We are a start-up that will supply police search teams, who today walk up to a suspect parcel in a suit or wait hours for a heavy machine.
Two teams will take the first five units within nine months. We need a small tracked bomb disposal robot with an arm, a gripper and a camera.

1. We plan 25 a year, and expect changes after the first five.
2. Parts and labour should stay below €15,000 a robot.
3. Two people lift it into a van: 45 kg at most, and folded no more than 900 mm long, 500 mm wide and 500 mm high. It must drive through a 500 mm gap.
4. It lifts 5 kg at full reach, takes an object from the floor 500 mm ahead of its tracks, and grips things up to 120 mm wide. Nothing may sink or drop when power fails.
5. It drives at 0.25 m/s or more over gravel, wet grass and door sills, and up a 20 degree ramp with 5 kg. Grounding on a stone must not harm its drive.
6. It works for 1.5 hours on 24 V. Batteries charge in place, can be changed on site with hand tools, and travel without dangerous-goods papers.
7. It is worked by radio or, where radio is forbidden, by cable with its transmitters dead. The operator sees the jaws in every position of the arm, also at night.
8. It works in rain. A knock on the arm must not break its drives.
9. One press on the robot stops all motion; the picture stays on.
10. Our partners are general job shops with milling, turning, sheet metal, welding, casting, moulding, printing and coating, and specialists for gears, grinding and circuit boards.

# The design

**What 5 kg asks of a small robot**

1. *Load cases.* With the arm straight, the jaws are 873 mm from the shoulder: at most 5 × 9.81 × 0.873 = 43 N m. The arm's own weight adds about 21 N m, an estimate, so the shoulder needs 64 N m. The elbow needs 5 × 9.81 × 0.559 = 27 N m plus about 7. With a mass budget of 35 kg, the loaded robot needs 40 × 9.81 × sin 20° = 134 N on the ramp.

**Narrow enough for the gap, wide enough to stand**

2. *Width.* A hull of 218 mm between two 85 mm belts, with 21 mm on each side for the chains, makes 430 mm overall. Using all 500 mm would stand better, but leave no room to steer in the gap; 430 leaves 35 mm a side. The price is less stability sideways, which the controller must guard.

3. *Tracks.* A moulded track needs a mould for 50 belts a year, and must be right first time. I take a bought T10 timing belt with steel false teeth and screw 48 turned studs to each. Worn studs are replaced singly.

4. *Track drive.* Turning on the spot sizes the motors. At a friction of 1, it takes 343 N × 0.59 m / 4 = 51 N m, or 51 / 0.345 × 0.041 = 6 N m a side; the ramp takes 3. A bought 8.5 N m gearmotor through 10:15 sprockets gives 12.75 N m before losses and 110 × 10/15 × 0.26 / 60 = 0.32 m/s. Two 154 mm motors do not fit end to end in 212 mm, so they lie one behind the other, with chains of 24 and 34 links. A bearing beside each motor sprocket takes the chain's pull off the gearhead.

5. *Grounding.* A milled, hard anodised skid, 6 × 17 mm, lies under each chain. It is sized for 370 N; on one stone it bears the whole robot, 35 × 9.81 = 343 N without a load. With 5 kg in the jaws it bears 40 × 9.81 = 392 N, for which its stress must still be worked out.

**An arm that reaches the floor and folds away**

6. *Layout.* A single link on a turret meets the floor at one distance only. Two links, 315 mm to the elbow and 559 mm on to the jaws, reach it about 600 mm ahead of the tracks. The forearm folds between the shoulder drums.

7. *One drive, used three times.* Planetary joints would hang on their brakes alone. A single-start worm with a lead angle of 4.8° holds itself. A 2.2 N m motor on a 50-tooth wheel gives 2.2 × 50 × 0.42 = 46 N m. That covers the elbow's 34 but not the shoulder's 64, so two cases drive the shoulder with 92 N m. The cost aim decides this: one set of pieces, 75 cases a year, instead of a second, larger gearbox. The cases are milled from 6061, since a casting pattern would be paid for before the changes we expect.

8. *Links.* Four laser-cut 6 mm struts meet at a cross block; two run on to the elbow. At the block's front screw holes each inner strut bears about 22 N m on 607 mm³, or 36 MPa.

9. *Turret.* One crossed roller ring carries the arm. The motor gives 0.8 × 60 × 0.42 = 20 N m; on a 13° side slope the arm pulls with about 76 × sin 13° = 17. The wheel sits in a friction clutch that slips at 6 × 975 N × 0.12 × 2 × 33.3 mm = 47 N m when the arm is knocked sideways.

10. *Wrist and gripper.* Both motors lie in line inside the 38 mm square forearm tube and wrist. Roll has 5 N m; a 5 kg load held 50 mm off centre needs 2.5. A Tr10 × 2 screw pushes with 920 N, which gives 920 / 2 × 49 / 150 = 150 N at each jaw. At a friction of 0.5, two jaws hold 150 N against a weight of 49 N. The screw locks itself.

11. *Camera.* It sits on the forearm, so it follows the jaws in every pose of the arm. With the wrist rolled upright, though, the upper finger hides the lower jaw. A 0.5 N m servo tilts it with its spot lamp; two lamps on the deck light the way. The head is out of balance by about 0.01 N m, an estimate. With the servo dead, two foam rings beside it, pressed with 9 N each, hold it by 2 × 9 N × 0.5 × 3.8 mm = 0.034 N m.

**A dry hull that breathes while it charges**

12. *Hull.* A folded 3 mm 5052 channel with welded end plates needs no tooling. Decks lie on a closed frame of rails and a 1 mm EPDM gasket, with side screws every 50 mm.

13. *Batteries.* A lithium pack of this size travels as dangerous goods. Two sealed lead blocks of 12 V, 7 Ah weigh 4.6 kg and cost little. They hold 168 Wh, nominally 112 W over 1.5 hours. Charging in place asks for 0.94 cm² of inlet and outlet; each hooded vent has 1.3.

14. *Stop and links.* The stop button opens a contactor that feeds the drives of tracks, arm and gripper and the camera's tilt servo, while logic and video stay live. On the logic's 5 V the servo would go on moving after the press, so it has a converter of its own behind the contactor. The controller switches both transmitters off on the tether.

15. *Cables.* A slip ring in the turret's 30 mm bore spares the cores 300° of twist. The harness hangs free at both arm joints and plugs into a box on the forearm. Cables between the hull's front and rear run along the left wall, clear of the batteries.

**Making 25 a year**

- Laser-cut, and folded where needed: hull, decks, struts, trays, brackets, gaskets.
- Milled 6061: gear cases, side bars, fingers, jaws, camera housings.
- Turned: wheels, studs, shafts, turntable and turret hub; worms are hardened, ground and polished.
- Bought: gearmotors, throated bronze wheels, bearings, seals, belts, chains, slip rings, radios, batteries, lamps, lifting slings.
- Each gear case's barrel is reamed together with what fills it, and the set is marked.

**Building and opening it**

1. Weld and coat the hull; fit rear fittings, track motors and side bars.
2. Close the chains, slide on the studded belts, add the outer wheels, set the tension.
3. Fit the electronics tray.
4. Build gear cases, wrist and forearm on the bench; join the arm from the left shoulder across.
5. Set the arm on the deck; add hub, worm housing, clutch and slip ring from below.
6. Screw down the deck, and plug in its leads from the empty battery bay.
7. Fit batteries, rear deck and hatch.

**What holds, and what it costs us**

- Below €15,000: not costed; parts and hours must be priced before release. The shared drive, bought gearmotors, lead batteries and absence of moulds serve it.
- First five in nine months: to be shown by a plan with the delivery times of the belts and of the worm wheels, which need a special hob; nothing waits for moulds or patterns.
- 45 kg: met on the 35 kg budget, and also at the 370 N used for the skid; to be weighed. There are no handles: loops long enough for a hand would hang from the deck into the belts, and on the left the hatch leaves them 91 mm at most. Two loose slings of 25 mm webbing, not in the model yet, go in the box instead, each 430 + 2 × 300 = 1030 mm long with a hand loop at both ends. The robot drives onto them until they lie between studs just inside its first and last wheels, and each hand bears 45 × 9.81 / 4 = 110 N on average at the 45 kg limit, and more at the heavier end. The lift by two people is to be tested.
- Folded size: met, about 812 × 430 × 441 mm with the camera's spot lamp tilted right up.
- 500 mm gap: met, 430 mm.
- 5 kg at full reach: met ahead on torque. To the side the controller keeps the jaws within 750 mm of the centre line, so full reach is missed there. We ask the buyer: is full reach ahead enough, since the robot can turn to face its load?
- Floor 500 mm ahead: met, about 600 mm.
- Grip of 120 mm: met, about 149 mm.
- Nothing sinks or drops: met for arm and grip by worms, screw and the roll motor's brake. Worms and screw hold from a friction of about 0.08 up, and the arm motors' brakes back the worms; to be proved under vibration. The camera's servo has no brake; the foam rings hold about three times the head's own moment, but whether it nods under vibration or the pull of its lead is to be tested.
- 0.25 m/s: met, 0.32 m/s at rated motor speed.
- Ramp of 20° with 5 kg: torque is met, grip to be tested. It should tip at 28° with the load ahead, but at 13° with it to the side; both are estimates. The controller shortens the side reach by its tilt sensor. It runs the tracks only with the turret within 15° of straight ahead, and stops them at 25° of slope, from where the robot may only go back the way it came. With the arm out it stops them at 15° nose down, and from there the robot may only back up the slope. A dead stop from 0.32 m/s can lift the centre of gravity by 0.32² / (2 × 9.81) = 5.2 mm; at 220 mm up, it must rise 220 / cos 28° × (1 − cos 13°) = 6.4 mm to tip there. These limits rest on estimates too, and are to be tested.
- Gravel, grass, sills and grounding: to be tested. The skids hang 16.5 mm above the floor, lower than the hull's 37 mm.
- 1.5 hours: to be tested, since lead gives less than its nominal energy at this rate. First the mean load of a working cycle must be added up and set against the maker's capacity for 1.5 hours.
- Charging in place: the charge cut-off is still to be tested. Freight: not shown yet; the blocks need their maker's certificate as non-spillable (special provision 238, by air A67) and terminals guarded against shorts.
- Battery change: met with hand tools but slow, with 20 deck screws and two in the clamp.
- Radio, cable, light: provided for, but range, dead transmitters on the tether and the picture at night are to be tested. The operator's console and the tether cable are still missing from the model and must be specified.
- Sight of the jaws: met with the fingers level; missed in part with the wrist rolled upright, where the upper finger hides the lower jaw. A second small camera with its own light must look along the forearm's side; that takes more harness cores, and its view at every roll angle is to be tested.
- Rain: to be tested.
- Knocks: sideways the clutch slips. Shoulder and elbow have none, so a blow from above is to be tested. At a friction of 1, driving jaws 0.4 m below the elbow into a kerb puts 343 × 0.4 = 137 N m on a wheel that bears 109: missed. The joint wheels need friction clutches that slip below that but above the elbow drive's peak of 60; the cases may grow.
- Stop: met by the circuit for tracks, arm, gripper and the camera's tilt, to be tested on each robot.

The model that follows has neither the second camera nor the clutches in the arm's joints yet, and both hold up its release.

design.py (build123d, millimetres) builds the pieces and their assembly, and ends with product, the parts list, where each made piece names the folder of its shop programs. Its other words: bodies: what moves as one, the first standing still; joins: how the copies of a body hold; joints: a tree, each at 0 in the pose drawn; loops: pins that close a linkage; couples: gears, screws, belts and cables; cables: drawn only; order: each copy with the way it comes from, and how far; show: about six seconds of the product at work; yearly: how many are made in a year; spec: the ratings, loads, sizes and flows of such a product; drives: what moves each axis; tools: tool points with their payload; tolerances: datums, sizes and fits that matter, by piece. Part 1 of 6:

FILE: design.py
"""Tracked bomb disposal robot: two studded tracks, a turntable, a two-link arm on worm drives, a gripper and a camera."""

from collections import defaultdict
from contextlib import contextmanager
from itertools import groupby
from math import acos, asin, atan2, cos, degrees, hypot, pi, radians, sin, sqrt, tan

from build123d import *


# ---------------------------------------------------------------- pose (degrees)
TURRET = -3  # from straight ahead
SHOULDER = 110  # from lying back over the deck
ELBOW = 111  # from folded
TURRET_RANGE, SHOULDER_RANGE, ELBOW_RANGE = 150, (0, 160), (0, 170)

# ---------------------------------------------------------------- screws
PITCH = {2: 0.4, 2.5: 0.45, 3: 0.5, 4: 0.7, 5: 0.8, 6: 1, 8: 1.25}
CORE = {2: 1.6, 2.5: 2.05, 3: 2.5, 4: 3.3, 5: 4.2, 6: 5, 8: 6.8}
CLEAR = {2: 2.4, 2.5: 2.9, 3: 3.4, 4: 4.5, 5: 5.5, 6: 6.6, 8: 9}
COUNTERBORE = {2.5: 5, 3: 6, 4: 8, 5: 10, 6: 11}
CAP_HEAD = {2: 3.8, 2.5: 4.5, 3: 5.5, 4: 7, 5: 8.5, 6: 10, 8: 13}
HEX_KEY = {2: 1.5, 2.5: 2, 3: 2.5, 4: 3, 5: 4, 6: 5, 8: 6}
SINK = 2.24  # ISO 10642 head, in diameters
LEAD_IN = 0.5
EDGE_BREAK = 0.3  # on cut edges that a hand meets, by the tumbler or the chamfer mill; it is not drawn
SLIP = 0.04  # comes off a shaft that is pushed in by hand
PRESS = 0.03  # holes for m6 pins are reamed so much under size
GASKET_T, GASKET_SQUEEZE = 0.5, 0.1
DISC_SPRING = (5.2, 10, 0.5, 0.06)  # DIN 2093 A 10: bore, outside, thickness, and the cone that is left at 325 N

# ---------------------------------------------------------------- hull
HULL_W, HULL_FRONT, HULL_REAR = 218, -100, 445
HULL_BOTTOM, DECK_TOP, DECK_T = 37, 128, 6
SKIN, SKIN_BEND = 3, 4
SIDE_IN, FLOOR, DECK_UNDER = HULL_W / 2 - SKIN, HULL_BOTTOM + SKIN, DECK_TOP - DECK_T
TUB_FRONT, TUB_REAR = HULL_FRONT + SKIN, HULL_REAR - SKIN
DECK_GASKET_T, DECK_SQUEEZE = 1, 0.2  # under both decks
RIM = DECK_UNDER - DECK_GASKET_T + DECK_SQUEEZE
RAIL_T, RAIL_W = 8, 12  # flat bar, on edge along the sides and lying across the hull; it gives the gasket a closed seat
RAIL_X, END_RAIL_Y, END_RAIL_SCREW_X = SIDE_IN - RAIL_T / 2, (TUB_FRONT + RAIL_W / 2, TUB_REAR - RAIL_W / 2), 38
DECK_SEAM, DECK_GAP = 122, 0.6  # hatch and rear deck come off by themselves, for batteries, fuses, motors and the arm's plugs
DECK_SCREW_PITCH, FIRST_DECK_SCREWS = 50, (-88, 134)  # close enough to keep the gasket squeezed between them
FRONT_DECK_Y, REAR_DECK_Y = ([first + k * DECK_SCREW_PITCH for k in range(count)] for first, count in zip(FIRST_DECK_SCREWS, (5, 7)))
SEAM_RAIL_Y, SEAM_SHELF, SEAM_NOTCH = 125.5, (168, 10), 39  # a shelf takes the front deck's screws; it is notched for the turret's motor
SEAM_SCREW_X, SEAM_SCREW_Y = (-79, -27, 27, 79), (115, 127.5)  # in the front and the rear deck
CROSS_BAR, CROSS_BAR_Y = 16, (-40, 295)
DRAINS, DRAIN_HOLE = [(0, -75), (40, 428)], 6
HATCH_X, HATCH_Y, HATCH_W, HATCH_L, HATCH_T = 70, 259, 68, 182, 2
HATCH_GASKET_T, HATCH_SQUEEZE = 2, 0.6  # closed-cell foam, which the thin hatch can squeeze
HATCH_SEAT = DECK_TOP + HATCH_GASKET_T - HATCH_SQUEEZE
HATCH_SCREWS = [(HATCH_X + i * (HATCH_W / 2 - 5), HATCH_Y + j * (HATCH_L / 2 - 6)) for i in (-1, 1) for j in (-1, 0, 1)]
LAMP_X, LAMP_Z, LAMP_FRONT = 101, 141, -165
LAMP_D, LAMP_HEAD_D, LAMP_L = 20, 26, 168
HOLDER_Y, HOLDER_L, HOLDER_WALL, HOLDER_FOOT, HOLDER_FOOT_T = -62, 22, 3.5, 23, 5
HOLDER_SCREWS = [(-18, -6), (-18, 6)]  # inboard of the lamp, along it
LAMP_GROMMET, LEAD_GROMMET, SMALL_GROMMET, LARGE_GROMMET = (84, 50), 4.5, 7, 10

# ---------------------------------------------------------------- inside the hull
BATTERY = (94, 151, 65)  # 12 V 7 Ah block on its side
BATTERY_X, BATTERY_Y, BATTERY_TRAY_T, BATTERY_LIP = 50.1, 209, 1.5, 24  # each lifts straight out between its posts and the rail
BATTERY_POSTS = [(0, BATTERY_Y - 25), (0, BATTERY_Y + 25)]
BATTERY_CLAMP, BATTERY_PAD, BATTERY_POST_D, BATTERY_POST_L = (120, 70, 3), (44, 66, 3), 6, 67
SIDE_PAD, SIDE_PAD_Z = (100, 14, 12), 53
BAR_TOP_Y, BAR_TOP_X, BAR_TOP_PITCH, BAR_TOP_W = CROSS_BAR_Y[1] - 2, {"Battery socket": 60, "Fuse holder": -4}, 52, 13  # on the rear cross bar
BATTERY_SOCKET, BATTERY_PLUG, BATTERY_PLUG_X, FUSE_HOLDER = (44, 16), (16, 8, 14), 9, (44, 30)
TRAY_W, TRAY_L, TRAY_T, TRAY_Y, BUFFER_H = 186, 146, 3, 45, 8
TRAY_TOP = FLOOR + BUFFER_H + TRAY_T
TRAY_BUFFERS = [(x, TRAY_Y + y) for x in (-88, 88) for y in (-67, 67)]
BOARD_W, BOARD_L, BOARD_T, BOARD_AT, STANDOFF_H = 110, 120, 1.6, (-39, TRAY_Y), 6
# The deck's leads plug in upright along the board's rear edge, latches to the rear: a hand reaches them from the battery bay.
DECK_ROW, HULL_ROW, SIDE_ROW, BOARD_HOLE_X = 54, 42, 51, BOARD_W / 2 - 5
BOARD_HOLES = [(x, 5 - BOARD_L / 2) for x in (-BOARD_HOLE_X, BOARD_HOLE_X)] + [(x, HULL_ROW) for x in (-BOARD_HOLE_X, 0, BOARD_HOLE_X)]
BOARD_PLUGS = {"arm": (-32, DECK_ROW), "right shoulder": (0, DECK_ROW), "left shoulder": (21, DECK_ROW), "turret": (42, DECK_ROW),
               "right lamp": (-41, HULL_ROW), "supply": (-21, HULL_ROW), "stop": (11, HULL_ROW), "tether": (27.5, HULL_ROW), "left lamp": (41.5, HULL_ROW),
               "radio": (SIDE_ROW, 30), "video": (SIDE_ROW, 17), "tracks": (SIDE_ROW, 4)}
TRACK_DRIVER, TRACK_DRIVER_AT = (64, 60, 22), (58, 20)
RADIO, RADIO_AT, VIDEO_AT = (26, 34, 12), (36, 86), (68, 86)
EAR = 8  # mounting ears of the modules
CONTACTOR, CONTACTOR_AT = (28, 28, 30), (-84, 384)
FUSE_BLOCK, FUSE_BLOCK_AT = (30, 16, 22), (-82, 420)
PANEL_Z, PANEL_HOLE, SWITCH_HOLE = 62, 16.2, 22.3  # 16 and 22 mm panel fittings
STOP_X, SOCKET_X, SWITCH_X = -66, -15, 35  # seen from behind
STOP_GUARD_D, STOP_GUARD_H, STOP_GUARD_T = 48, 6, 2  # a low yellow collar round the button's foot
STOP_HEAD_D, STOP_NECK_H, STOP_H = 40, 11, 20  # the head stands free for a palm, and for fingers to reset it, but within the belts' ends
# The batteries are charged in place: 12 cells x 7 Ah x 8 mA/Ah ask for 0.94 cm2 of inlet and of outlet (EN 62485-2). Each vent has 1.3 through its gauze.
VENT_D, VENT_PITCH, VENT_BORE, VENT_HOLE, VENT_HOOD, VENT_MOUTH, VENT_NUT = 20, 1.5, 16, 20.3, (32, 7.5), 26, (24, 4)
INLET_AT, OUTLET_AT = (100, 66), (10, 98)  # low in the right wall, and high in the rear panel
AERIALS, AERIAL_HOLE, WHIP_L = [(-92, 103), (92, 92)], 6.5, 165  # SMA bulkhead; the whips are folded for carrying

# ---------------------------------------------------------------- tracks
WIDTH, BELT_W, BELT_T = 430, 85, 3.5
TRACK_X = (WIDTH - BELT_W) / 2
TOOTH_PITCH, BELT_TEETH, DRIVE_TEETH, TOOTH_H, TOOTH_ROOT, TOOTH_TIP = 10, 144, 26, 2.5, 5.3, 3.5  # T10 profile, DIN 7721
GROOVE_W, GROOVE_DEPTH, GROOVE_FLANK, GROOVE_R = 6.57, 3.4, 25, 1.55  # T10 pulley groove, DIN 7721
DRIVE_D = 81
ROAD_D = DRIVE_D - 2 * TOOTH_H
WHEELBASE = (BELT_TEETH - DRIVE_TEETH) * TOOTH_PITCH / 2
STUD_D, STUD_H, STUD_ROWS, STUD_GAP, STUD_START, STUD_SEAT = 14, 8, 24, 41, 40, 4.5
FALSE_TOOTH_L, FALSE_TOOTH_THREAD = 62, 4.6  # under each row of studs
AXLE_Z, FRONT_AXLE = STUD_H + BELT_T + DRIVE_D / 2, -165
REAR_AXLE = FRONT_AXLE + WHEELBASE
STATIONS = [k * WHEELBASE / 3 for k in range(4)]
RIB_W, RIB_H = 25, 6  # guide rib
BAR_T, BAR_H = 22, 40
BAR_NOSE, BAR_STEP, CARRIER_TAIL, LAP_SCREWS, TAKE_UP, JACK_Y = 46, 106, 88, (57, 75), 3, 11
BAR_POCKETS = ((146, 170), (224, 366), (416, 438), (478, 562))
WHEEL_BEARING, WHEEL_GROOVE = (12, 28, 8, 17.1), 29.4  # 6001: bore, outside, width, inner ring; its circlip's groove
AXLE_D, HUB_IN, WHEEL_IN, WHEEL_WEB, DRIVE_WEB, WHEEL_OUT, RIM_BORE = 12, 8, 13, 24, 36, 42, 66  # from the middle of the side bar
WHEEL_HOLES = (5, 21.5, 14)  # count, circle radius, diameter
CHAIN_PITCH, ROLLER_D, CHAIN_PLATE, SPROCKET_T = 9.525, 6.35, 8.26, 5.3  # 06B-1
MOTOR_TEETH, AXLE_TEETH, CHAIN_LINKS = 10, 15, {1: 24, -1: 34}  # links by side
AXLE_SPROCKET_L, CHAIN_TAKE_UP = 20, 1.5  # the motor slides so far each way
CHAIN_X = TRACK_X - DRIVE_WEB - AXLE_SPROCKET_L + SPROCKET_T / 2
AXLE_KEY, OUTER_KEY, MOTOR_KEY = ((4, length, 2.5, 1.8) for length in (45, 25, 10))  # DIN 6885: width, length, depth in shaft and hub
AXLE_KEYS = {"Axle key": (AXLE_KEY, -32), "Outer axle key": (OUTER_KEY, 22)}  # and their middles; both rear wheels drive the belt
TRACK_MOTOR_Z, TRACK_MOTOR_D, TRACK_MOTOR_L, TRACK_MOTOR_PCD, TRACK_SHAFT_END = 80, 50, 154, 42, 29
SPACER_D, SPACER_L = 22, TRACK_X - BAR_T / 2 - HULL_W / 2
FLANGE_D, FLANGE_L, FLANGE_RECESS, FLANGE_SCREW_SEAT, FLANGE_EAR_R = 58, 12, 28.5, 5, 9  # it clears the motor's boss: the nose's bearing centres it
FLANGE_EARS = [(28, 20), (-25, -25)]  # x away from the other motor; their nuts are inside the hull, clear of the chain
NOSE_D, NOSE_END, MOTOR_SEAL = 33, 17.5, (12, 22, 5)  # the nose holds a 6001 that takes the chain's pull off the gearhead
FLANGE_GASKET_D, FLANGE_GASKET_T, FLANGE_SQUEEZE = 56, 2, 0.4  # the flange's rim seats on the wall round the gasket
STEADY_BEARING = (12, 21, 5, 14.9)  # 6801 on the hull's wall, which takes the chain's pull off the side bar's bearings
STEADY_D, STEADY_L, STEADY_FLOOR, STEADY_SCREW_R, COLLAR_D, COLLAR_T = 35, 6.2, 1, 14, 16, 1
GUARD_Y, GUARD_Z, GUARD_L, GUARD_W, GUARD_DROP, GUARD_T, GUARD_BEND = 380, 102.5, 164, 19, 38, 2, 2  # hood over each chain
GUARD_FLANGE, GUARD_SCREWS = (110, 17), [(y, RIM - RAIL_W / 2 - GUARD_Z) for y in (-40, 40)]  # through the wall into the deck rail
SKID_R, SKID_T, SKID_W, SKID_EYE_R, SKID_FRONT, SKID_WRAP = 32.5, 6, 17, 6, (-112, -3.5), 75  # under each chain, from the rear axle; it bears the robot's weight
CLINCH_NUT_HOLE = 6.4  # the skids' screws go into M5 clinch nuts
SKID_EYES = [SKID_FRONT, tuple((SKID_R - SKID_T / 2 + SKID_EYE_R) * part(radians(SKID_WRAP)) for part in (cos, sin))]

# ---------------------------------------------------------------- worm drives
MODULE, WORM_D, WORM_HALF, WHEEL_W, BACKLASH = 1.5, 18, 17, 12, 0.15
JOINT_TEETH, TURRET_TEETH = 50, 60
LEAD = pi * MODULE
OFFSET, TURRET_OFFSET = (MODULE * JOINT_TEETH + WORM_D) / 2, (MODULE * TURRET_TEETH + WORM_D) / 2
WORM_BEARING, SEALED_BEARING = (12, 21, 5, 14.9), (12, 21, 7, 14.9)  # angular contact: a 71801 at the far end, and a 3801-2RS, which keeps the grease from the motor
END_BLOCK, END_BLOCK_H, MOTOR_BLOCK, BLOCK_W = (-31, -23), 26, (32, 49), 38  # along the worm
BLOCK_SCREW_Y, WIRE_HOLE, WIRE_HOLE_D, SENSOR_LEAD_D = 8, -14.8, 3, 2
BLOCK_SEAL_W, BLOCK_SEAL_T, BLOCK_NECK_D = 38.8, 2, 34  # on the motor block's neck: it presses on all four sides of the channel, and grips the sensors' lead
WORM_END, WORM_SOCKET = 46, 18
ARM_MOTOR_D, ARM_MOTOR_L, TURRET_MOTOR_L, ARM_MOTOR_PCD, ARM_MOTOR_REGISTER = 36, 92, 70, 28, 22.1

# ---------------------------------------------------------------- turret
RING_D, RING_H, DISC_D, DISC_BOTTOM, DISC_TOP = 176, 9, 160, 144, 156
RING_SCREW_COUNT, RING_SCREW_R = 4, 82.5
V_RING_SEAT, V_RING_SECTION, V_RING_PRESS = 144, 6.5, 0.3  # a V-ring is stretched onto the dust ring's neck; its lip wipes the turntable's underside
SLEW = (55, 120, 15)  # crossed roller bearing
SLEW_IN_R, SLEW_OUT_R, SLEW_SINK, SLEW_TOP, DECK_HOLE = 32.5, 52.5, 5.4, DECK_TOP + SLEW[2], 90
HUB_D, CABLE_WAY, HUB_SCREW_R, HUB_SCREW_COUNT, HUB_SCREW_SEAT = SLEW[0], 30, 21, 6, 114
TURRET_WORM_Z = DECK_UNDER - BLOCK_W / 2
# The turret's wheel is held by friction between the hub's flange and a sprung ring: 6 x 975 N x 0.12 x 2 x 33.3 mm, so a knock on the arm slips it at 47 N m.
CLUTCH_BORE, CLUTCH_FLANGE_D, CLUTCH_FLANGE_T, CLUTCH_RING_D, CLUTCH_RING_T, CLUTCH_SCREW_R, CLUTCH_SPRINGS = 60, 76, 6, 70, 4, 24, (3, 2)  # springs nested, and in series
CLUTCH_SEAL, CLUTCH_SPIGOT = (CLUTCH_RING_D, 78, 5), 2  # a lip seal in the case's collar runs on the ring, which a spigot centres in the wheel
TURRET_POT_EAR, TURRET_MAGNET_R = 51, 34.8
PAN_R, PAN_WALL, PAN_FLOOR_T, PAN_OPENING, PAN_COLLAR_R, PAN_LUG_R, PAN_SCREW_SEAT = 56, 4, 3, 74, 43, 6, 87.5  # the turret's case holds its grease
PAN_BOTTOM = DECK_UNDER - BLOCK_W - PAN_FLOOR_T
PAN_LUG_CIRCLE, PAN_SCREWS_AT, PAN_DOWELS_AT, PAN_SIDE_SCREW, TURRET_DOWEL_L = 66, (100, 180, 260), (140, 300), (TURRET_OFFSET + 20, 0), 20
SLIP_RING_D, SLIP_RING_Z, SLIP_ROTOR_D, SLIP_FLANGE, SLIP_RING_PCD = 25, (67, 140), 22.3, (44, 2.4), 35  # capsule slip ring on the turret's axis
SLIP_PLATE_D, SLIP_PLATE_T, SLIP_PLATE_SCREW_R = 88, 2, 40
HARNESS_AT, SHOULDER_CABLE_AT, SHOULDER_CABLE_D, HARNESS_SEAL_D, HARNESS_SEAL_BORE, HARNESS_SEAL_T = (0, -5), (5, 5.5), 5, 31, 21.5, 8  # on the slip ring's rotor

# ---------------------------------------------------------------- gear cases: x along the worm, y toward it, z along the joint
DRUM_R, CASE_W, COVER_T = 54, 44, 3
PAD_Y, PAD_NOSE, PAD_END, NECK_Y = 73, -27, 102, 21.5
BARREL_H, BARREL_END, CHANNEL = 46, 167, 38.3
CAVITY_R, POCKET_R = 41, 4.5
CASE_TOP = CASE_W / 2 - COVER_T - GASKET_T + GASKET_SQUEEZE
JOINT_BEARING, JOINT_SEAL = (20, 37, 9, 26), (25, 32, 4)  # 6904
BEARING_OUT = CASE_W / 2 - JOINT_SEAL[2]
BEARING_IN = BEARING_OUT - JOINT_BEARING[2]
POT_T, POT_EAR, MAGNET_R, LIMIT_REACH = 4.5, 25, 26, 7  # a limit switch feels the magnet so many degrees early
MAGNET_HOLE, DOWEL_HOLE = 4.05, 4.05
JOINT_KEY, JOINT_SEAT = (6, 18, 3.5, 2.8), (6, 24, 3.5, 2.8)  # two of DIN 6885 B, and their round-ended seats
GREASE_PLUG_AT, GREASE_PLUG_L = 335, 10  # M5 in the drum's rim
COVER_SCREWS = [(47.5 * cos(radians(a)), 47.5 * sin(radians(a))) for a in (170, 230, 310, 0)] + [(-14, 66.5), (77, 69.2)]
DOWELS = [(0, -47.5), (6, 66.5)]
CHEEK_SCREWS = [(56, 24.5), (92, 24.5)]
BARREL_SCREWS, BARREL_TOP_SCREW = [(149, OFFSET + 8), (149, OFFSET - 8), (161, OFFSET)], 155
BARREL_DOWELS = [(161, OFFSET + 12.5), (161, OFFSET - 12.5)]  # they carry the forearm's moment
PAD_SCREWS, PAD_DOWELS = (18, 60, 94), [(52, 12), (96, -12)]
END_BLOCK_SCREWS = [(sum(END_BLOCK) / 2, y) for y in (-BLOCK_SCREW_Y, BLOCK_SCREW_Y)]
MOTOR_BLOCK_SCREWS = [(sum(MOTOR_BLOCK) / 2, y) for y in (-BLOCK_SCREW_Y, BLOCK_SCREW_Y)]
CHEEK_X, CHEEK_TOP, CHEEK_T, CHEEK_FEET = (50, 102), 17, 6, (57, 83)
SOCKET_START, PLUG_END_T, LINER_BORE = 144, 5, (27, 24)  # plug or lined forearm tube in the barrel
SHOULDER_Y, SHOULDER_Z, DRUM_X = -70, DISC_TOP + PAD_Y, 42

# ---------------------------------------------------------------- lower link
LINK_L, STRUT_W, STRUT_T, STRUT_BEND, STRUT_GAP = 315, 30, 6, 10, 1
STRUT_IN = CASE_W / 2 + STRUT_GAP
STRUT_KNEES, SQUARE, SQUARE_LEAD = (62, 172), 14, 0.8
SQUARE_PLAY = 0.08  # comes off the shaft's flats, so that any broached strut goes on; the hub cap clamps it
CROSS_BLOCK, CROSS_SCREWS = (182, 222), [(x, y) for x in (193, 211) for y in (-8, 8)]
CROSS_DOWELS = [(sum(CROSS_BLOCK) / 2, y) for y in (-8, 8)]
CAP_D, CAP_L, HARNESS_D, HARNESS_HOLE = 25, 11, 8, 21  # the hole passes the harness's plug
# Round connectors: thread, its pitch, and the plug's ring. The harness's is series 800, shell 10, with a 5/8-28 thread; the shoulders' are M12.
HARNESS_PLUG, SHOULDER_PLUG = (15.875, 0.907, 20), (12, 1, 15)
WRAP_D, WRAP_SPAN, WRAP_RIB, TIES_AT, TIE = 11.5, (24, 74), 2.5, (36, 66), (3.6, 1)  # ribbed sleeve on the harness, tied to the right inner strut; from its first bend

# ---------------------------------------------------------------- forearm and gripper: x from the elbow
TUBE, TUBE_WALL, TUBE_END = 38, 2, 352
PLUG_W = TUBE - 2 * TUBE_WALL - 0.3  # enters an extruded bore
JUNCTION, JUNCTION_W, JUNCTION_TOP, JUNCTION_WALL, JUNCTION_END_T = (172, 220), 25, 46, 2, 5  # the harness plugs into this box on the tube's side
JUNCTION_BASE, JUNCTION_SOCKET_Z, JUNCTION_GROMMET = TUBE / 2 + GASKET_T - GASKET_SQUEEZE, 35, (196, 29)
JUNCTION_SCREWS, TUBE_GROMMET, TUBE_HOLE = [(x, y) for x in (178, 214) for y in (-15.5, 15.5)], 185, 12
ROLL_PLATE, ROLL_SKIRT_END, ROLL_SKIRT_BORE, ROLL_COLLAR_L, ROLL_CHAMFER = (223, 229), 283, 31.6, 12, 7
ROLL_SCREW_Y, ROLL_MOTOR_L, ROLL_MOTOR_PCD, ROLL_REGISTER = 11, 80, 24, 16.1
ROLL_RING, ROLL_RING_D, ROLL_RING_PIN, ROLL_NOTCH, ROLL_INDEX = (229, 236), 31, 8.5, (13.8, 10, 12), 258  # slip ring; the notch for its lead; the index switch
SLEEVE, SLEEVE_D, SLEEVE_REAR_D, SLEEVE_NOSE_D, SLEEVE_WALL, SLEEVE_SCREW = (226, 325), 32, 31, 15, (237, 242), 315
GRIP_MOTOR_FACE, GRIP_MOTOR_D, GRIP_MOTOR_L, GRIP_MOTOR_PCD = 309, 28, 66, 23
THRUST_BEARING, THRUST_COLLAR = (10, 18, 5.5), (315.5, 319.5)  # an F10-18M each side of the lead screw's collar
WRIST_BLOCK, WRIST_SCREW, WRIST_SCREW_Y = (332, 360), 344, 12.5
WRIST_BEARING, WRIST_BEARINGS_AT, WRIST_GROOVE = (17, 30, 7, 21.2), (333.5, 349.5), 31.4  # 6903
SPINDLE_HEAD_END, SPINDLE_HEX, SPINDLE_HEX_SPAN, PALM_HEX = 330, 15, (356, 378), 15.05  # the palm sits on a hexagon
PALM_NUT, SPINDLE_END = (14, 19, 4), 384.5  # M14 x 1: it clamps palm, inner rings and spacer against the spindle's shoulder
PALM, PALM_W, PALM_H, PALM_SCREW_Z = (362, 380), 64, 30.2, 22
YOKE_T, YOKE_LUG_R = 6, 11
YOKE_BACK, YOKE_WAIST, YOKE_SCREW_X = PALM[0] + 2, 20, 372  # with the arm folded, the lower plate stands clear of the drums
PIVOT_X, PIVOT_Z, LEVER, PIN_D, PIVOT_PIN = 407, 72, 49, 6, (-25, 20)
FINGER_L, FINGER_IN, FINGER_H, FINGER_TIP_H, FINGER_W, FINGER_TIP_W, FINGER_EYE_D = 150, 7, 28, 12, 11, 8, 11
FORK_GAP, FORK_ROOT, LEVER_W, FINGER_BUSH_D = 14.2, 33, 16, 8
NUT_W, NUT_L, TONGUE_H, SLOT_TRAVEL = 29, 16, 14, 2.2
SCREW_D, SCREW_LEAD, SCREW_THREAD, SCREW_END, GRIP_RANGE = 10, 2, 380, 422, (-13.4, 11.4)
JAW_L, JAW_H, JAW_T, JAW_CAP_D, JAW_CAP_H, JAW_STUD_D, JAW_STUD_H = 46, 40, 7, 10, 10, 7, 7  # each stud wears a rubber cap
CLEVIS_L, CLEVIS_H, CLEVIS_OUT, WINDOW_W = 14, 28, 12, 14
JAW_PAD, JAW_SWING = (44, 16, 5), (-9.3, 17.8)
# Disc springs press the finger between two friction washers: 650 N x 0.25 x 2 x 4 mm. The jaw stays as it is under 1.3 N m, and the grip's 2.6 N m lays it flat on a box.
FRICTION_WASHER, JAW_SPRINGS, JAW_PIN_D, JAW_PIN_SHOULDER, JAW_PIN_SLOT = (5.1, FINGER_EYE_D, 1), (2, 2), 5, -9, (1.5, 1.5)
WINDOW_PLAY = 0.2
WINDOW_H = FINGER_TIP_H + 2 * FRICTION_WASHER[2] + WINDOW_PLAY

# ---------------------------------------------------------------- camera: x from the elbow, y above it
MAST_X, POST_W, POST_TOP, BOX_W, BOX_TOP, LID_T = (46, 102), 40, 87, 58, 121, 2
MAST_SCREWS = [(x, z) for x in (MAST_X[0] + 3.5, MAST_X[1] - 3.5) for z in (-14, 14)]
TILT_X, TILT_Y, SERVO_Y = 80, 167, 104
SERVO, SERVO_X, SERVO_EARS, SERVO_SEAT = (30, 14, 30), 74, 36, -18
BOX_LID_SCREWS = [(x, SERVO_Y + y) for x in (MAST_X[0] + 3.5, MAST_X[1] - 3.5) for y in (-12.5, 12.5)]
BRACKET_T, BRACKET_EAR_R = 3, 11
HEAD, HEAD_L, HEAD_ROOM, HEAD_FRONT_T, HEAD_SCREW = 49, 44, 38, 3, 21.5
LENS_D, BEZEL_D, BEZEL_L = 12, 28, 5
TILT_AXLE_D, TILT_AXLE = 5, (-38, 39)
TILT_AXLE_R = (TILT_AXLE_D - SLIP) / 2
TILT_RING = (5.2, 10, 0.5)  # foam, as squeezed between the head and its bushes: 2 x 9 N x 0.5 x 3.8 mm hold the head when the servo is dead
PULLEY_TEETH, PULLEY_L, PULLEY_AT = 20, 8.5, -29.5  # GT2
CLIP, CLIP_AT, CAMERA_LEAD_D = (12, 12, 6), (90, 80), 3  # holds the camera's lead on the post
SPOT_FRONT, SPOT_Z, SPOT_D, SPOT_HEAD_D, SPOT_HOLDER = 46, 48, 16, 22, (26, 24, 29.5, 59)  # holder: length, height, from, to


def stack_height(springs):
    """Of disc springs as fitted: so many nested, and so many such packs in series."""
    return springs[1] * (springs[0] * DISC_SPRING[2] + DISC_SPRING[3])


# ---------------------------------------------------------------- half sections of the turned pieces: radius, z, chamfer
STUD_SECTION = [(CLEAR[4] / 2, 0), (STUD_D / 2, 0), (STUD_D / 2, STUD_H, 1.5), (COUNTERBORE[4] / 2, STUD_H), (COUNTERBORE[4] / 2, STUD_SEAT), (CLEAR[4] / 2, STUD_SEAT)]
SPACER_SECTION = [(4.25, 0, LEAD_IN), (SPACER_D / 2, 0, LEAD_IN), (SPACER_D / 2, SPACER_L, LEAD_IN), (4.25, SPACER_L, LEAD_IN)]
BATTERY_POST_SECTION = [(0, 0), (BATTERY_POST_D / 2, 0, LEAD_IN), (BATTERY_POST_D / 2, BATTERY_POST_L, LEAD_IN), (0, BATTERY_POST_L)]
STOP_GUARD_SECTION = [(PANEL_HOLE / 2, 0), (STOP_GUARD_D / 2, 0, LEAD_IN), (STOP_GUARD_D / 2, STOP_GUARD_H, LEAD_IN), (STOP_GUARD_D / 2 - STOP_GUARD_T, STOP_GUARD_H, LEAD_IN),
                      (STOP_GUARD_D / 2 - STOP_GUARD_T, STOP_GUARD_T), (PANEL_HOLE / 2, STOP_GUARD_T)]
STEADY_SECTION = [(9, 0), (STEADY_D / 2, 0, 0.3), (STEADY_D / 2, STEADY_L, LEAD_IN), (STEADY_BEARING[1] / 2, STEADY_L, 0.3), (STEADY_BEARING[1] / 2, STEADY_FLOOR), (9, STEADY_FLOOR)]
ROAD_SECTION, DRIVE_SECTION = (
    [(AXLE_D / 2, HUB_IN, 0.3), (8.3, HUB_IN), (8.3, HUB_IN + 1.5), (10.5, HUB_IN + 1.5), (10.5, WHEEL_IN), (d / 2, WHEEL_IN, 1), (d / 2, WHEEL_OUT, 1),
     (RIM_BORE / 2, WHEEL_OUT, LEAD_IN), (RIM_BORE / 2, web), (AXLE_D / 2, web, 0.3)] for d, web in ((ROAD_D, WHEEL_WEB), (DRIVE_D, DRIVE_WEB)))
AXLE_ENDS, DRIVE_AXLE_ENDS = (0.5 - WHEEL_WEB, WHEEL_WEB - 0.5), (HULL_W / 2 - TRACK_X + STEADY_FLOOR, DRIVE_WEB - 0.5)
COLLAR = (-DRIVE_WEB - AXLE_SPROCKET_L - COLLAR_T, -DRIVE_WEB - AXLE_SPROCKET_L)
AXLE_SECTION = [(0, AXLE_ENDS[0]), (AXLE_D / 2, AXLE_ENDS[0], LEAD_IN), (AXLE_D / 2, AXLE_ENDS[1], LEAD_IN), (0, AXLE_ENDS[1])]
DRIVE_AXLE_SECTION = [(0, DRIVE_AXLE_ENDS[0]), (AXLE_D / 2, DRIVE_AXLE_ENDS[0], LEAD_IN), (AXLE_D / 2, COLLAR[0]), (COLLAR_D / 2, COLLAR[0]), (COLLAR_D / 2, COLLAR[1]),
                      (AXLE_D / 2, COLLAR[1]), (AXLE_D / 2, DRIVE_AXLE_ENDS[1], LEAD_IN), (0, DRIVE_AXLE_ENDS[1])]
RING_BORE = SLEW[1] + SLIP  # the dowelled dust ring centres the slewing ring
RING_SECTION = [(RING_BORE / 2, DECK_TOP, LEAD_IN), (RING_D / 2, DECK_TOP), (RING_D / 2, DECK_TOP + RING_H, 1.5), (V_RING_SEAT / 2, DECK_TOP + RING_H),
                (V_RING_SEAT / 2, DISC_BOTTOM - 0.6, LEAD_IN), (RING_BORE / 2, DISC_BOTTOM - 0.6)]
DISC_SECTION = [(CABLE_WAY / 2, DISC_BOTTOM, LEAD_IN), (SLEW[0] / 2, DISC_BOTTOM), (SLEW[0] / 2, SLEW_TOP, 0.3), (39, SLEW_TOP), (39, DISC_BOTTOM),
                (DISC_D / 2, DISC_BOTTOM, LEAD_IN), (DISC_D / 2, DISC_TOP, 1.5), (CABLE_WAY / 2, DISC_TOP, 1)]
HUB_FLANGE = (TURRET_WORM_Z + WHEEL_W / 2, TURRET_WORM_Z + WHEEL_W / 2 + CLUTCH_FLANGE_T)
HUB_BOTTOM = HUB_FLANGE[0] - WHEEL_W + CLUTCH_SPIGOT + 1  # short of the clutch ring
PAN_COLLAR_TOP = HUB_FLANGE[0] - WHEEL_W - 0.6
HUB_SECTION = [(CABLE_WAY / 2, HUB_BOTTOM, LEAD_IN), ((CLUTCH_BORE - SLIP) / 2, HUB_BOTTOM, LEAD_IN), ((CLUTCH_BORE - SLIP) / 2, HUB_FLANGE[0]), (CLUTCH_FLANGE_D / 2, HUB_FLANGE[0], 0.3),
               (CLUTCH_FLANGE_D / 2, HUB_FLANGE[1], 0.3), ((HUB_D - SLIP) / 2, HUB_FLANGE[1]), ((HUB_D - SLIP) / 2, DISC_BOTTOM, LEAD_IN), (CABLE_WAY / 2, DISC_BOTTOM, LEAD_IN)]
CLUTCH_RING_SECTION = [(CABLE_WAY / 2, 0, LEAD_IN), (CLUTCH_RING_D / 2, 0, LEAD_IN), (CLUTCH_RING_D / 2, CLUTCH_RING_T, LEAD_IN), ((CLUTCH_BORE - SLIP) / 2, CLUTCH_RING_T),
                       ((CLUTCH_BORE - SLIP) / 2, CLUTCH_RING_T + CLUTCH_SPIGOT, 0.3), (CABLE_WAY / 2, CLUTCH_RING_T + CLUTCH_SPIGOT, LEAD_IN)]
TURRET_WEB_R, JOINT_WEB_R = (MODULE * (teeth / 2 - 2) for teeth in (TURRET_TEETH, JOINT_TEETH))  # where the wheels' toothed rims begin
TURRET_WHEEL_SECTION = [(CLUTCH_BORE / 2, -WHEEL_W / 2, LEAD_IN), (TURRET_WEB_R, -WHEEL_W / 2), (TURRET_WEB_R, WHEEL_W / 2), (CLUTCH_BORE / 2, WHEEL_W / 2, LEAD_IN)]
JOINT_WHEEL_SECTION = [(10, POT_T - BEARING_IN, 0.3), (30, POT_T - BEARING_IN), (30, -WHEEL_W / 2), (JOINT_WEB_R, -WHEEL_W / 2), (JOINT_WEB_R, WHEEL_W / 2),
                       (17, WHEEL_W / 2), (17, BEARING_IN - 0.6), (12.8, BEARING_IN - 0.6), (12.8, BEARING_IN), (10, BEARING_IN, 0.3)]
WORM_TIP_R, WORM_ROOT_R, WORM_NECK_R = WORM_D / 2 + MODULE, WORM_D / 2 - 1.25 * MODULE, 7
WORM_SECTION = [(0, END_BLOCK[1] - 5), (6, END_BLOCK[1] - 5, LEAD_IN), (6, END_BLOCK[1]), (WORM_NECK_R, END_BLOCK[1]), (WORM_NECK_R, -WORM_HALF),
                (WORM_TIP_R, -WORM_HALF, 2), (WORM_TIP_R, WORM_HALF, 2), (WORM_NECK_R, WORM_HALF), (WORM_NECK_R, MOTOR_BLOCK[0]), (6, MOTOR_BLOCK[0]),
                (6, WORM_END, LEAD_IN), (4, WORM_END, 0.3), (4, WORM_END - WORM_SOCKET), (0, WORM_END - WORM_SOCKET)]
SHAFT_SHOULDER, SHAFT_END = STRUT_IN - 0.2, STRUT_IN + STRUT_T - 0.5
SHAFT_SECTION = [(0, -SHAFT_END), (10, -SHAFT_END), (10, SHAFT_END), (0, SHAFT_END)]
SEAL_RING_SECTION = [(10.05, BEARING_OUT), (12.5, BEARING_OUT, LEAD_IN), (12.5, STRUT_IN), (10.05, STRUT_IN, 0.3)]
CAP_SECTION = [(3.3, 0), (CAP_D / 2, 0), (CAP_D / 2, CAP_L, 1.2), (5.5, CAP_L, 0.3), (5.5, CAP_L - 6.5), (3.3, CAP_L - 6.5)]
SLEEVE_SECTION = [(4, SLEEVE[0], LEAD_IN), (SLEEVE_NOSE_D / 2, SLEEVE[0], LEAD_IN), (SLEEVE_NOSE_D / 2, SLEEVE_WALL[0]), (SLEEVE_REAR_D / 2, SLEEVE_WALL[0], LEAD_IN),
                  (SLEEVE_REAR_D / 2, ROLL_SKIRT_END + 1), (SLEEVE_D / 2, ROLL_SKIRT_END + 2), (SLEEVE_D / 2, SLEEVE[1]), (14.1, SLEEVE[1], 0.3), (14.1, SLEEVE_WALL[1]), (4, SLEEVE_WALL[1])]
THRUST_FACE = THRUST_COLLAR[1] + THRUST_BEARING[2]
SPINDLE_SECTION = [(9, GRIP_MOTOR_FACE, 0.3), (14.07, GRIP_MOTOR_FACE, LEAD_IN), (14.07, SLEEVE[1]), (SLEEVE_D / 2, SLEEVE[1]), (SLEEVE_D / 2, SPINDLE_HEAD_END),
                   (10.4, SPINDLE_HEAD_END), (10.4, WRIST_BEARINGS_AT[0]), (8.5, WRIST_BEARINGS_AT[0]), (8.5, SPINDLE_HEX_SPAN[1], 1), (PALM_NUT[0] / 2, SPINDLE_HEX_SPAN[1]),
                   (PALM_NUT[0] / 2, SPINDLE_END, LEAD_IN), (5.25, SPINDLE_END), (5.25, THRUST_FACE), (9, THRUST_FACE)]
WRIST_SPACER_L = WRIST_BEARINGS_AT[1] - WRIST_BEARINGS_AT[0] - WRIST_BEARING[2]
WRIST_SPACER_SECTION = [(13, 0), (14.95, 0, 0.3), (14.95, WRIST_SPACER_L, 0.3), (13, WRIST_SPACER_L)]
SPINDLE_SPACER_SECTION = [(8.55, 0), (10.5, 0, 0.3), (10.5, WRIST_SPACER_L, 0.3), (8.55, WRIST_SPACER_L)]
SCREW_START, SCREW_SOCKET_END = GRIP_MOTOR_FACE + 1.5, THRUST_COLLAR[1] - 0.5
LEAD_SCREW_SECTION = [(3, SCREW_START, 0.3), (SCREW_D / 2, SCREW_START, LEAD_IN), (SCREW_D / 2, THRUST_COLLAR[0]), (7.5, THRUST_COLLAR[0]), (7.5, THRUST_COLLAR[1]),
                      (SCREW_D / 2, THRUST_COLLAR[1]), (SCREW_D / 2, SCREW_END, 1.2), (0, SCREW_END), (0, SCREW_SOCKET_END), (3, SCREW_SOCKET_END)]
JAW_PIN_HEAD = WINDOW_H / 2 - WINDOW_PLAY + stack_height(JAW_SPRINGS)
JAW_PIN_SECTION = [(0, -CLEVIS_H / 2), (2, -CLEVIS_H / 2, 0.4), (2, JAW_PIN_SHOULDER), ((JAW_PIN_D - SLIP) / 2, JAW_PIN_SHOULDER), ((JAW_PIN_D - SLIP) / 2, JAW_PIN_HEAD),
                   (DISC_SPRING[1] / 2 + 0.07, JAW_PIN_HEAD), (DISC_SPRING[1] / 2 + 0.07, CLEVIS_H / 2, LEAD_IN), (0, CLEVIS_H / 2)]
BEZEL_SECTION = [(LENS_D / 2, 0), (BEZEL_D / 2, 0), (BEZEL_D / 2, BEZEL_L, 1.5), (LENS_D / 2, BEZEL_L, 1.5)]
TILT_AXLE_SECTION = [(0, TILT_AXLE[0]), (TILT_AXLE_R, TILT_AXLE[0], LEAD_IN), (TILT_AXLE_R, TILT_AXLE[1], LEAD_IN), (0, TILT_AXLE[1])]

# ---------------------------------------------------------------- features that many pieces share
PX, MX, PY, MY, PZ, MZ = (1, 0, 0), (-1, 0, 0), (0, 1, 0), (0, -1, 0), (0, 0, 1), (0, 0, -1)
BELOW, ABOVE = (Align.CENTER, Align.CENTER, Align.MAX), (Align.CENTER, Align.CENTER, Align.MIN)


def at(way, points):
    """Places on a face that looks along way."""
    return [Plane(p, z_dir=way).location for p in points]


def on_top(z, points):
    return at(PZ, [(x, y, z) for x, y in points])


def underneath(z, points):
    return at(MZ, [(x, y, z) for x, y in points])


def circle_of(count, radius, start=0):
    return [(radius * cos(radians(start + 360 * k / count)), radius * sin(radians(start + 360 * k / count))) for k in range(count)]


def polar(radius, angles):
    return [circle_of(1, radius, angle)[0] for angle in angles]


def moved(points, dx, dy):
    return [(x + dx, y + dy) for x, y in points]


def block(x, y, z, mode=Mode.ADD):
    """A box from and to along each axis."""
    with Locations((sum(x) / 2, sum(y) / 2, sum(z) / 2)):
        Box(abs(x[1] - x[0]), abs(y[1] - y[0]), abs(z[1] - z[0]), mode=mode)


def both(size):
    return -size / 2, size / 2


def drilled(places, d, depth, mouth=0):
    with Locations(*places):
        Cylinder(d / 2, depth, align=BELOW, mode=Mode.SUBTRACT)
        if mouth:
            Cone(d / 2, d / 2 + mouth, mouth, align=BELOW, mode=Mode.SUBTRACT)


def tapped(places, d, depth):
    """A blind thread, with room for the tap's lead under it."""
    drilled(places, CORE[d], depth + 2 * PITCH[d])
    drilled(places, d, depth)


def countersunk(places, d, depth):
    drilled(places, CLEAR[d], depth, (SINK * d - CLEAR[d]) / 2)


def counterbored(places, d, depth, sunk):
    drilled(places, CLEAR[d], depth)
    drilled(places, COUNTERBORE[d], sunk)


def chamfered(section):
    """The corners of a half section, with its chamfers worked in."""
    corners = []
    for before, (r, z, *size), after in zip(section[-1:] + section[:-1], section, section[1:] + section[:1]):
        for other in (before, after) if size else ():
            share = size[0] / hypot(other[0] - r, other[1] - z)
            corners.append((r + (other[0] - r) * share, z + (other[1] - z) * share))
        corners += [] if size else [(r, z)]
    return corners


def half_section(section):
    with BuildSketch(Plane.XZ) as sketch:
        with BuildLine():
            Polyline(*chamfered(section), close=True)
        make_face()
    return sketch.sketch


def key_seat(key, shaft_d, z, side=1):
    """A closed keyway on the +x or -x side of a shaft."""
    with BuildSketch(Plane((side * (shaft_d / 2 - key[2]), 0, z), x_dir=PZ, z_dir=PX)) as sketch:
        SlotOverall(key[1], key[0])
    extrude(sketch.sketch, amount=key[2], dir=(side, 0, 0), mode=Mode.SUBTRACT)


def keyway(key, bore, z, side=1):
    block((0, side * (bore / 2 + key[3])), both(key[0]), z, Mode.SUBTRACT)


def inside_corners(sketch):
    """Where a sketch's outline turns inward."""
    face = sketch.face()
    around = lambda corner: sum(face.is_inside(Vector(corner) + Vector(x, y)) for x, y in circle_of(24, 0.2, 2))
    return [corner for corner in face.outer_wire().vertices() if around(corner) > 12]


def pitch_radius(teeth):
    return CHAIN_PITCH / 2 / sin(pi / teeth)


def chain_centres(links):
    """Distance between the sprockets at which a chain of so many links is taut."""
    centres = links * CHAIN_PITCH / 3
    for _ in range(20):
        lean = asin((pitch_radius(AXLE_TEETH) - pitch_radius(MOTOR_TEETH)) / centres)
        centres = (links - AXLE_TEETH * (0.5 + lean / pi) - MOTOR_TEETH * (0.5 - lean / pi)) * CHAIN_PITCH / 2 / cos(lean)
    return centres


TRACK_MOTOR_Y = {side: REAR_AXLE - sqrt(chain_centres(links) ** 2 - (TRACK_MOTOR_Z - AXLE_Z) ** 2) for side, links in CHAIN_LINKS.items()}
TRACK_MOTOR_SCREWS = circle_of(4, TRACK_MOTOR_PCD / 2)
FLANGE_STUDS = {side: [(y + side * a, TRACK_MOTOR_Z + b) for a, b in FLANGE_EARS] for side, y in TRACK_MOTOR_Y.items()}
STEADY_SCREWS = circle_of(8, STEADY_SCREW_R, 22.5)[:4]
HUB_SCREWS, CLUTCH_SCREWS = circle_of(HUB_SCREW_COUNT, HUB_SCREW_R), circle_of(HUB_SCREW_COUNT, CLUTCH_SCREW_R, 90)
FRONT_DECK_SCREWS, REAR_DECK_SCREWS = ([(side * x, y) for side in (-1, 1) for x, y in [(RAIL_X, y) for y in row] + [(END_RAIL_SCREW_X, end)]] + [(x, seam) for x in SEAM_SCREW_X]
                                       for row, end, seam in zip((FRONT_DECK_Y, REAR_DECK_Y), END_RAIL_Y, SEAM_SCREW_Y))
RING_SCREWS = circle_of(RING_SCREW_COUNT, RING_SCREW_R, 45)
PAN_SCREWS, PAN_DOWELS = polar(PAN_LUG_CIRCLE, PAN_SCREWS_AT) + [PAN_SIDE_SCREW], polar(PAN_LUG_CIRCLE, PAN_DOWELS_AT)
TURRET_END_SCREWS, TURRET_MOTOR_SCREWS = ([(TURRET_OFFSET + y, x) for x, y in feet] for feet in (END_BLOCK_SCREWS, MOTOR_BLOCK_SCREWS))
SLIP_PLATE_SCREWS, SLIP_RING_SCREWS = circle_of(4, SLIP_PLATE_SCREW_R, 45), circle_of(3, SLIP_RING_PCD / 2, 30)
MODULE_SCREWS = [(x, y + end * (size[1] + EAR) / 2) for size, (x, y) in ((TRACK_DRIVER, TRACK_DRIVER_AT), (RADIO, RADIO_AT), (RADIO, VIDEO_AT)) for end in (-1, 1)]
FLOOR_FEET = [(-8, 0), (8, 0)]  # of the contactor and the fuse block
FLOOR_SCREWS = moved(FLOOR_FEET, *CONTACTOR_AT) + moved(FLOOR_FEET, *FUSE_BLOCK_AT)
BAR_TOP, BAR_TOP_SCREWS = AXLE_Z + CROSS_BAR / 2, [(x + end, BAR_TOP_Y) for x in BAR_TOP_X.values() for end in both(BAR_TOP_PITCH)]
STOP_AT, SOCKET_AT, SWITCH_AT = ((x, PANEL_Z) for x in (STOP_X, SOCKET_X, SWITCH_X))

# ================================================================ hull
def make_hull_tub():
    with BuildPart() as tub:
        with BuildSketch(Plane.XZ.offset(-TUB_FRONT)):
            with Locations((0, RIM)):
                RectangleRounded(HULL_W, 2 * (RIM - HULL_BOTTOM), SKIN_BEND + SKIN)
                RectangleRounded(2 * SIDE_IN, 2 * (RIM - FLOOR), SKIN_BEND, mode=Mode.SUBTRACT)
                Rectangle(2 * HULL_W, HULL_W, align=(Align.CENTER, Align.MIN), mode=Mode.SUBTRACT)
        extrude(amount=TUB_FRONT - TUB_REAR)
        for side, y in TRACK_MOTOR_Y.items():
            wall = lambda points: at((side, 0, 0), [(side * HULL_W / 2, a, b) for a, b in points])
            with BuildSketch(Plane.YZ.offset(side * HULL_W / 2)):
                with Locations((y, TRACK_MOTOR_Z)):
                    SlotCenterToCenter(2 * CHAIN_TAKE_UP, NOSE_D + 1)
            extrude(amount=-side * SKIN, mode=Mode.SUBTRACT)
            drilled(wall(FLANGE_STUDS[side]), 6, SKIN)
            drilled(wall(moved(STEADY_SCREWS, REAR_AXLE, AXLE_Z)), CLEAR[3], SKIN)
            drilled(wall(moved(GUARD_SCREWS, GUARD_Y, GUARD_Z)), CLEAR[3], SKIN)
            drilled(wall(moved(SKID_EYES, REAR_AXLE, AXLE_Z)), CLINCH_NUT_HOLE, SKIN)
            drilled(wall([(bar, AXLE_Z) for bar in CROSS_BAR_Y]), CLEAR[8], SKIN)
        drilled(at(MX, [(-HULL_W / 2, *INLET_AT)]), VENT_HOLE, SKIN)
        countersunk(underneath(HULL_BOTTOM, TRAY_BUFFERS + FLOOR_SCREWS + BATTERY_POSTS), 3, SKIN)
        drilled(underneath(HULL_BOTTOM, DRAINS), DRAIN_HOLE, SKIN)
    return tub.part


def end_plate_outline():
    with BuildSketch() as outline:
        with Locations((0, (HULL_BOTTOM + DECK_TOP) / 2)):
            RectangleRounded(HULL_W, DECK_TOP - HULL_BOTTOM, 2)
    return outline.sketch


def make_front_plate():
    with BuildPart() as plate:
        extrude(end_plate_outline(), amount=SKIN)
    return plate.part


def make_rear_panel():
    with BuildPart() as panel:
        extrude(end_plate_outline(), amount=SKIN)
        drilled(on_top(SKIN, [STOP_AT, SOCKET_AT]), PANEL_HOLE, SKIN)
        drilled(on_top(SKIN, [SWITCH_AT]), SWITCH_HOLE, SKIN)
        drilled(on_top(SKIN, [OUTLET_AT]), VENT_HOLE, SKIN)
        drilled(on_top(SKIN, AERIALS), AERIAL_HOLE, SKIN)
    return panel.part


def make_stop_guard():
    with BuildPart() as guard:
        revolve(half_section(STOP_GUARD_SECTION), Axis.Z)
    return guard.part


def make_deck_rail():
    with BuildPart() as rail:
        block(both(RAIL_T), (TUB_FRONT, TUB_REAR), (-RAIL_W, 0))
        drilled(on_top(0, [(0, y) for y in FRONT_DECK_Y + REAR_DECK_Y]), 4, RAIL_W)
        drilled(at(PX, [(RAIL_T / 2, y, z - RIM) for y, z in moved(GUARD_SCREWS, GUARD_Y, GUARD_Z)]), 3, RAIL_T)
    return rail.part


RAIL_SPAN = 2 * (SIDE_IN - RAIL_T)


def make_end_rail():
    with BuildPart() as rail:
        block(both(RAIL_SPAN), both(RAIL_W), (-RAIL_T, 0))
        drilled(on_top(0, [(x, 0) for x in both(2 * END_RAIL_SCREW_X)]), 4, RAIL_T)
    return rail.part


def seam_rail_outline():
    with BuildSketch() as outline:
        with Locations((0, SEAM_RAIL_Y - RAIL_W / 2)):
            RectangleRounded(SEAM_SHELF[0], 2 * SEAM_SHELF[1], 3)
        with Locations((TURRET_OFFSET, SEAM_RAIL_Y)):
            Rectangle(SEAM_NOTCH, 4 * RAIL_W, mode=Mode.SUBTRACT)
        with Locations((0, SEAM_RAIL_Y)):
            Rectangle(RAIL_SPAN, RAIL_W)
        fillet(inside_corners(outline), 1)
    return outline.sketch


def make_seam_rail():
    with BuildPart() as rail:
        extrude(seam_rail_outline(), amount=RAIL_T)
        drilled(on_top(RAIL_T, [(x, y) for x in SEAM_SCREW_X for y in SEAM_SCREW_Y]), 4, RAIL_T)
    return rail.part


def make_deck_gasket():
    with BuildPart() as gasket:
        block(both(HULL_W), (TUB_FRONT, TUB_REAR), (0, DECK_GASKET_T))
        block(both(RAIL_SPAN), (TUB_FRONT + RAIL_W, TUB_REAR - RAIL_W), (0, DECK_GASKET_T), Mode.SUBTRACT)
        extrude(seam_rail_outline(), amount=DECK_GASKET_T)
        drilled(on_top(DECK_GASKET_T, FRONT_DECK_SCREWS + REAR_DECK_SCREWS), 4.2, DECK_GASKET_T)
    return gasket.part


def make_cross_bar():
    with BuildPart() as bar:
        Box(2 * SIDE_IN, CROSS_BAR, CROSS_BAR)
        for side in (-1, 1):
            tapped(at((side, 0, 0), [(side * SIDE_IN, 0, 0)]), 8, 17)
        tapped(on_top(CROSS_BAR / 2, moved(BAR_TOP_SCREWS, 0, -CROSS_BAR_Y[1])), 3, 5)
    return bar.part


def make_deck():
    with BuildPart() as deck:
        block(both(HULL_W), (TUB_FRONT + DECK_GAP, DECK_SEAM - DECK_GAP / 2), (DECK_UNDER, DECK_TOP))
        drilled(on_top(DECK_TOP, [(0, 0)]), DECK_HOLE, DECK_T)
        countersunk(on_top(DECK_TOP, FRONT_DECK_SCREWS), 4, DECK_T)
        drilled(on_top(DECK_TOP, PAN_DOWELS), 4 - PRESS, DECK_T)
        drilled(on_top(DECK_TOP, circle_of(8, SLEW_OUT_R, 22.5)), 5, DECK_T)
        holders = [(side * (LAMP_X + x), HOLDER_Y + y) for side in (-1, 1) for x, y in HOLDER_SCREWS]
        drilled(on_top(DECK_TOP, PAN_SCREWS + holders), 4, DECK_T)
        drilled(on_top(DECK_TOP, RING_SCREWS), 3, DECK_T)
        drilled(on_top(DECK_TOP, circle_of(2, TURRET_POT_EAR, 90)), 2.5, DECK_T)
        drilled(on_top(DECK_TOP, [(side * LAMP_GROMMET[0], LAMP_GROMMET[1]) for side in (-1, 1)]), SMALL_GROMMET, DECK_T)
    return deck.part


def hatch_opening():
    with BuildSketch() as opening:
        with Locations((HATCH_X - 1, HATCH_Y)):
            RectangleRounded(HATCH_W - 22, HATCH_L - 28, 6)
    return opening.sketch


def make_rear_deck():
    with BuildPart() as deck:
        block(both(HULL_W), (DECK_SEAM + DECK_GAP / 2, TUB_REAR - DECK_GAP), (DECK_UNDER, DECK_TOP))
        extrude(Plane.XY.offset(DECK_UNDER) * hatch_opening(), amount=DECK_T, mode=Mode.SUBTRACT)
        countersunk(on_top(DECK_TOP, REAR_DECK_SCREWS), 4, DECK_T)
        drilled(on_top(DECK_TOP, HATCH_SCREWS), 3, DECK_T)
    return deck.part


def make_hatch():
    with BuildPart() as hatch:
        with BuildSketch():
            with Locations((HATCH_X, HATCH_Y)):
                RectangleRounded(HATCH_W, HATCH_L, 3)
        extrude(amount=HATCH_T)
        drilled(on_top(HATCH_T, HATCH_SCREWS), CLEAR[3], HATCH_T)
    return hatch.part


def make_hatch_gasket():
    with BuildPart() as gasket:
        with BuildSketch():
            with Locations((HATCH_X, HATCH_Y)):
                RectangleRounded(HATCH_W, HATCH_L, 3)
        extrude(amount=HATCH_GASKET_T)
        extrude(hatch_opening(), amount=HATCH_GASKET_T, mode=Mode.SUBTRACT)
        drilled(on_top(HATCH_GASKET_T, HATCH_SCREWS), 3.2, HATCH_GASKET_T)
    return gasket.part


def make_lamp_holder():
    """z along the lamp, x outboard."""
    foot = DECK_TOP - LAMP_Z
    outside = LAMP_D / 2 + HOLDER_WALL
    with BuildPart() as holder:
        with BuildSketch() as outline:
            Circle(outside)
            Polygon((-HOLDER_FOOT, foot), (HULL_W / 2 - LAMP_X, foot), (HULL_W / 2 - LAMP_X, 0), (-outside, 0), (-outside, foot + HOLDER_FOOT_T), (-HOLDER_FOOT, foot + HOLDER_FOOT_T), align=None)
            with Locations((0, foot)):
                Rectangle(4 * outside, outside, align=(Align.CENTER, Align.MAX), mode=Mode.SUBTRACT)
            fillet([outline.vertices().sort_by_distance(p)[0] for p in ((-outside, foot + HOLDER_FOOT_T), (HULL_W / 2 - LAMP_X, -LAMP_D / 2))], 3.2)
        extrude(amount=HOLDER_L / 2, both=True)
        drilled(on_top(HOLDER_L / 2, [(0, 0)]), LAMP_D + 0.1, HOLDER_L, LEAD_IN)
        counterbored(at(PY, [(x, 0, z) for x, z in HOLDER_SCREWS]), 4, -foot, -foot - HOLDER_FOOT_T)
        drilled(at(PX, [(outside, 0, 0)]), 3, outside)
    return holder.part


def make_board_tray():
    with BuildPart() as tray:
        with BuildSketch():
            with Locations((0, TRAY_Y)):
                RectangleRounded(TRAY_W, TRAY_L, 5)
        extrude(amount=TRAY_T)
        drilled(on_top(TRAY_T, TRAY_BUFFERS), CLEAR[3], TRAY_T)
        drilled(on_top(TRAY_T, moved(BOARD_HOLES, *BOARD_AT) + MODULE_SCREWS), 3, TRAY_T)
    return tray.part


def make_controller_board():
    with BuildPart() as board:
        with BuildSketch():
            Rectangle(BOARD_W, BOARD_L)
        extrude(amount=BOARD_T)
        drilled(on_top(BOARD_T, BOARD_HOLES), 3.2, BOARD_T)
    return board.part


BATTERY_TRAY_W, BATTERY_TRAY_L, BATTERY_TRAY_BEND = 184, BATTERY[1] + 0.6, 2
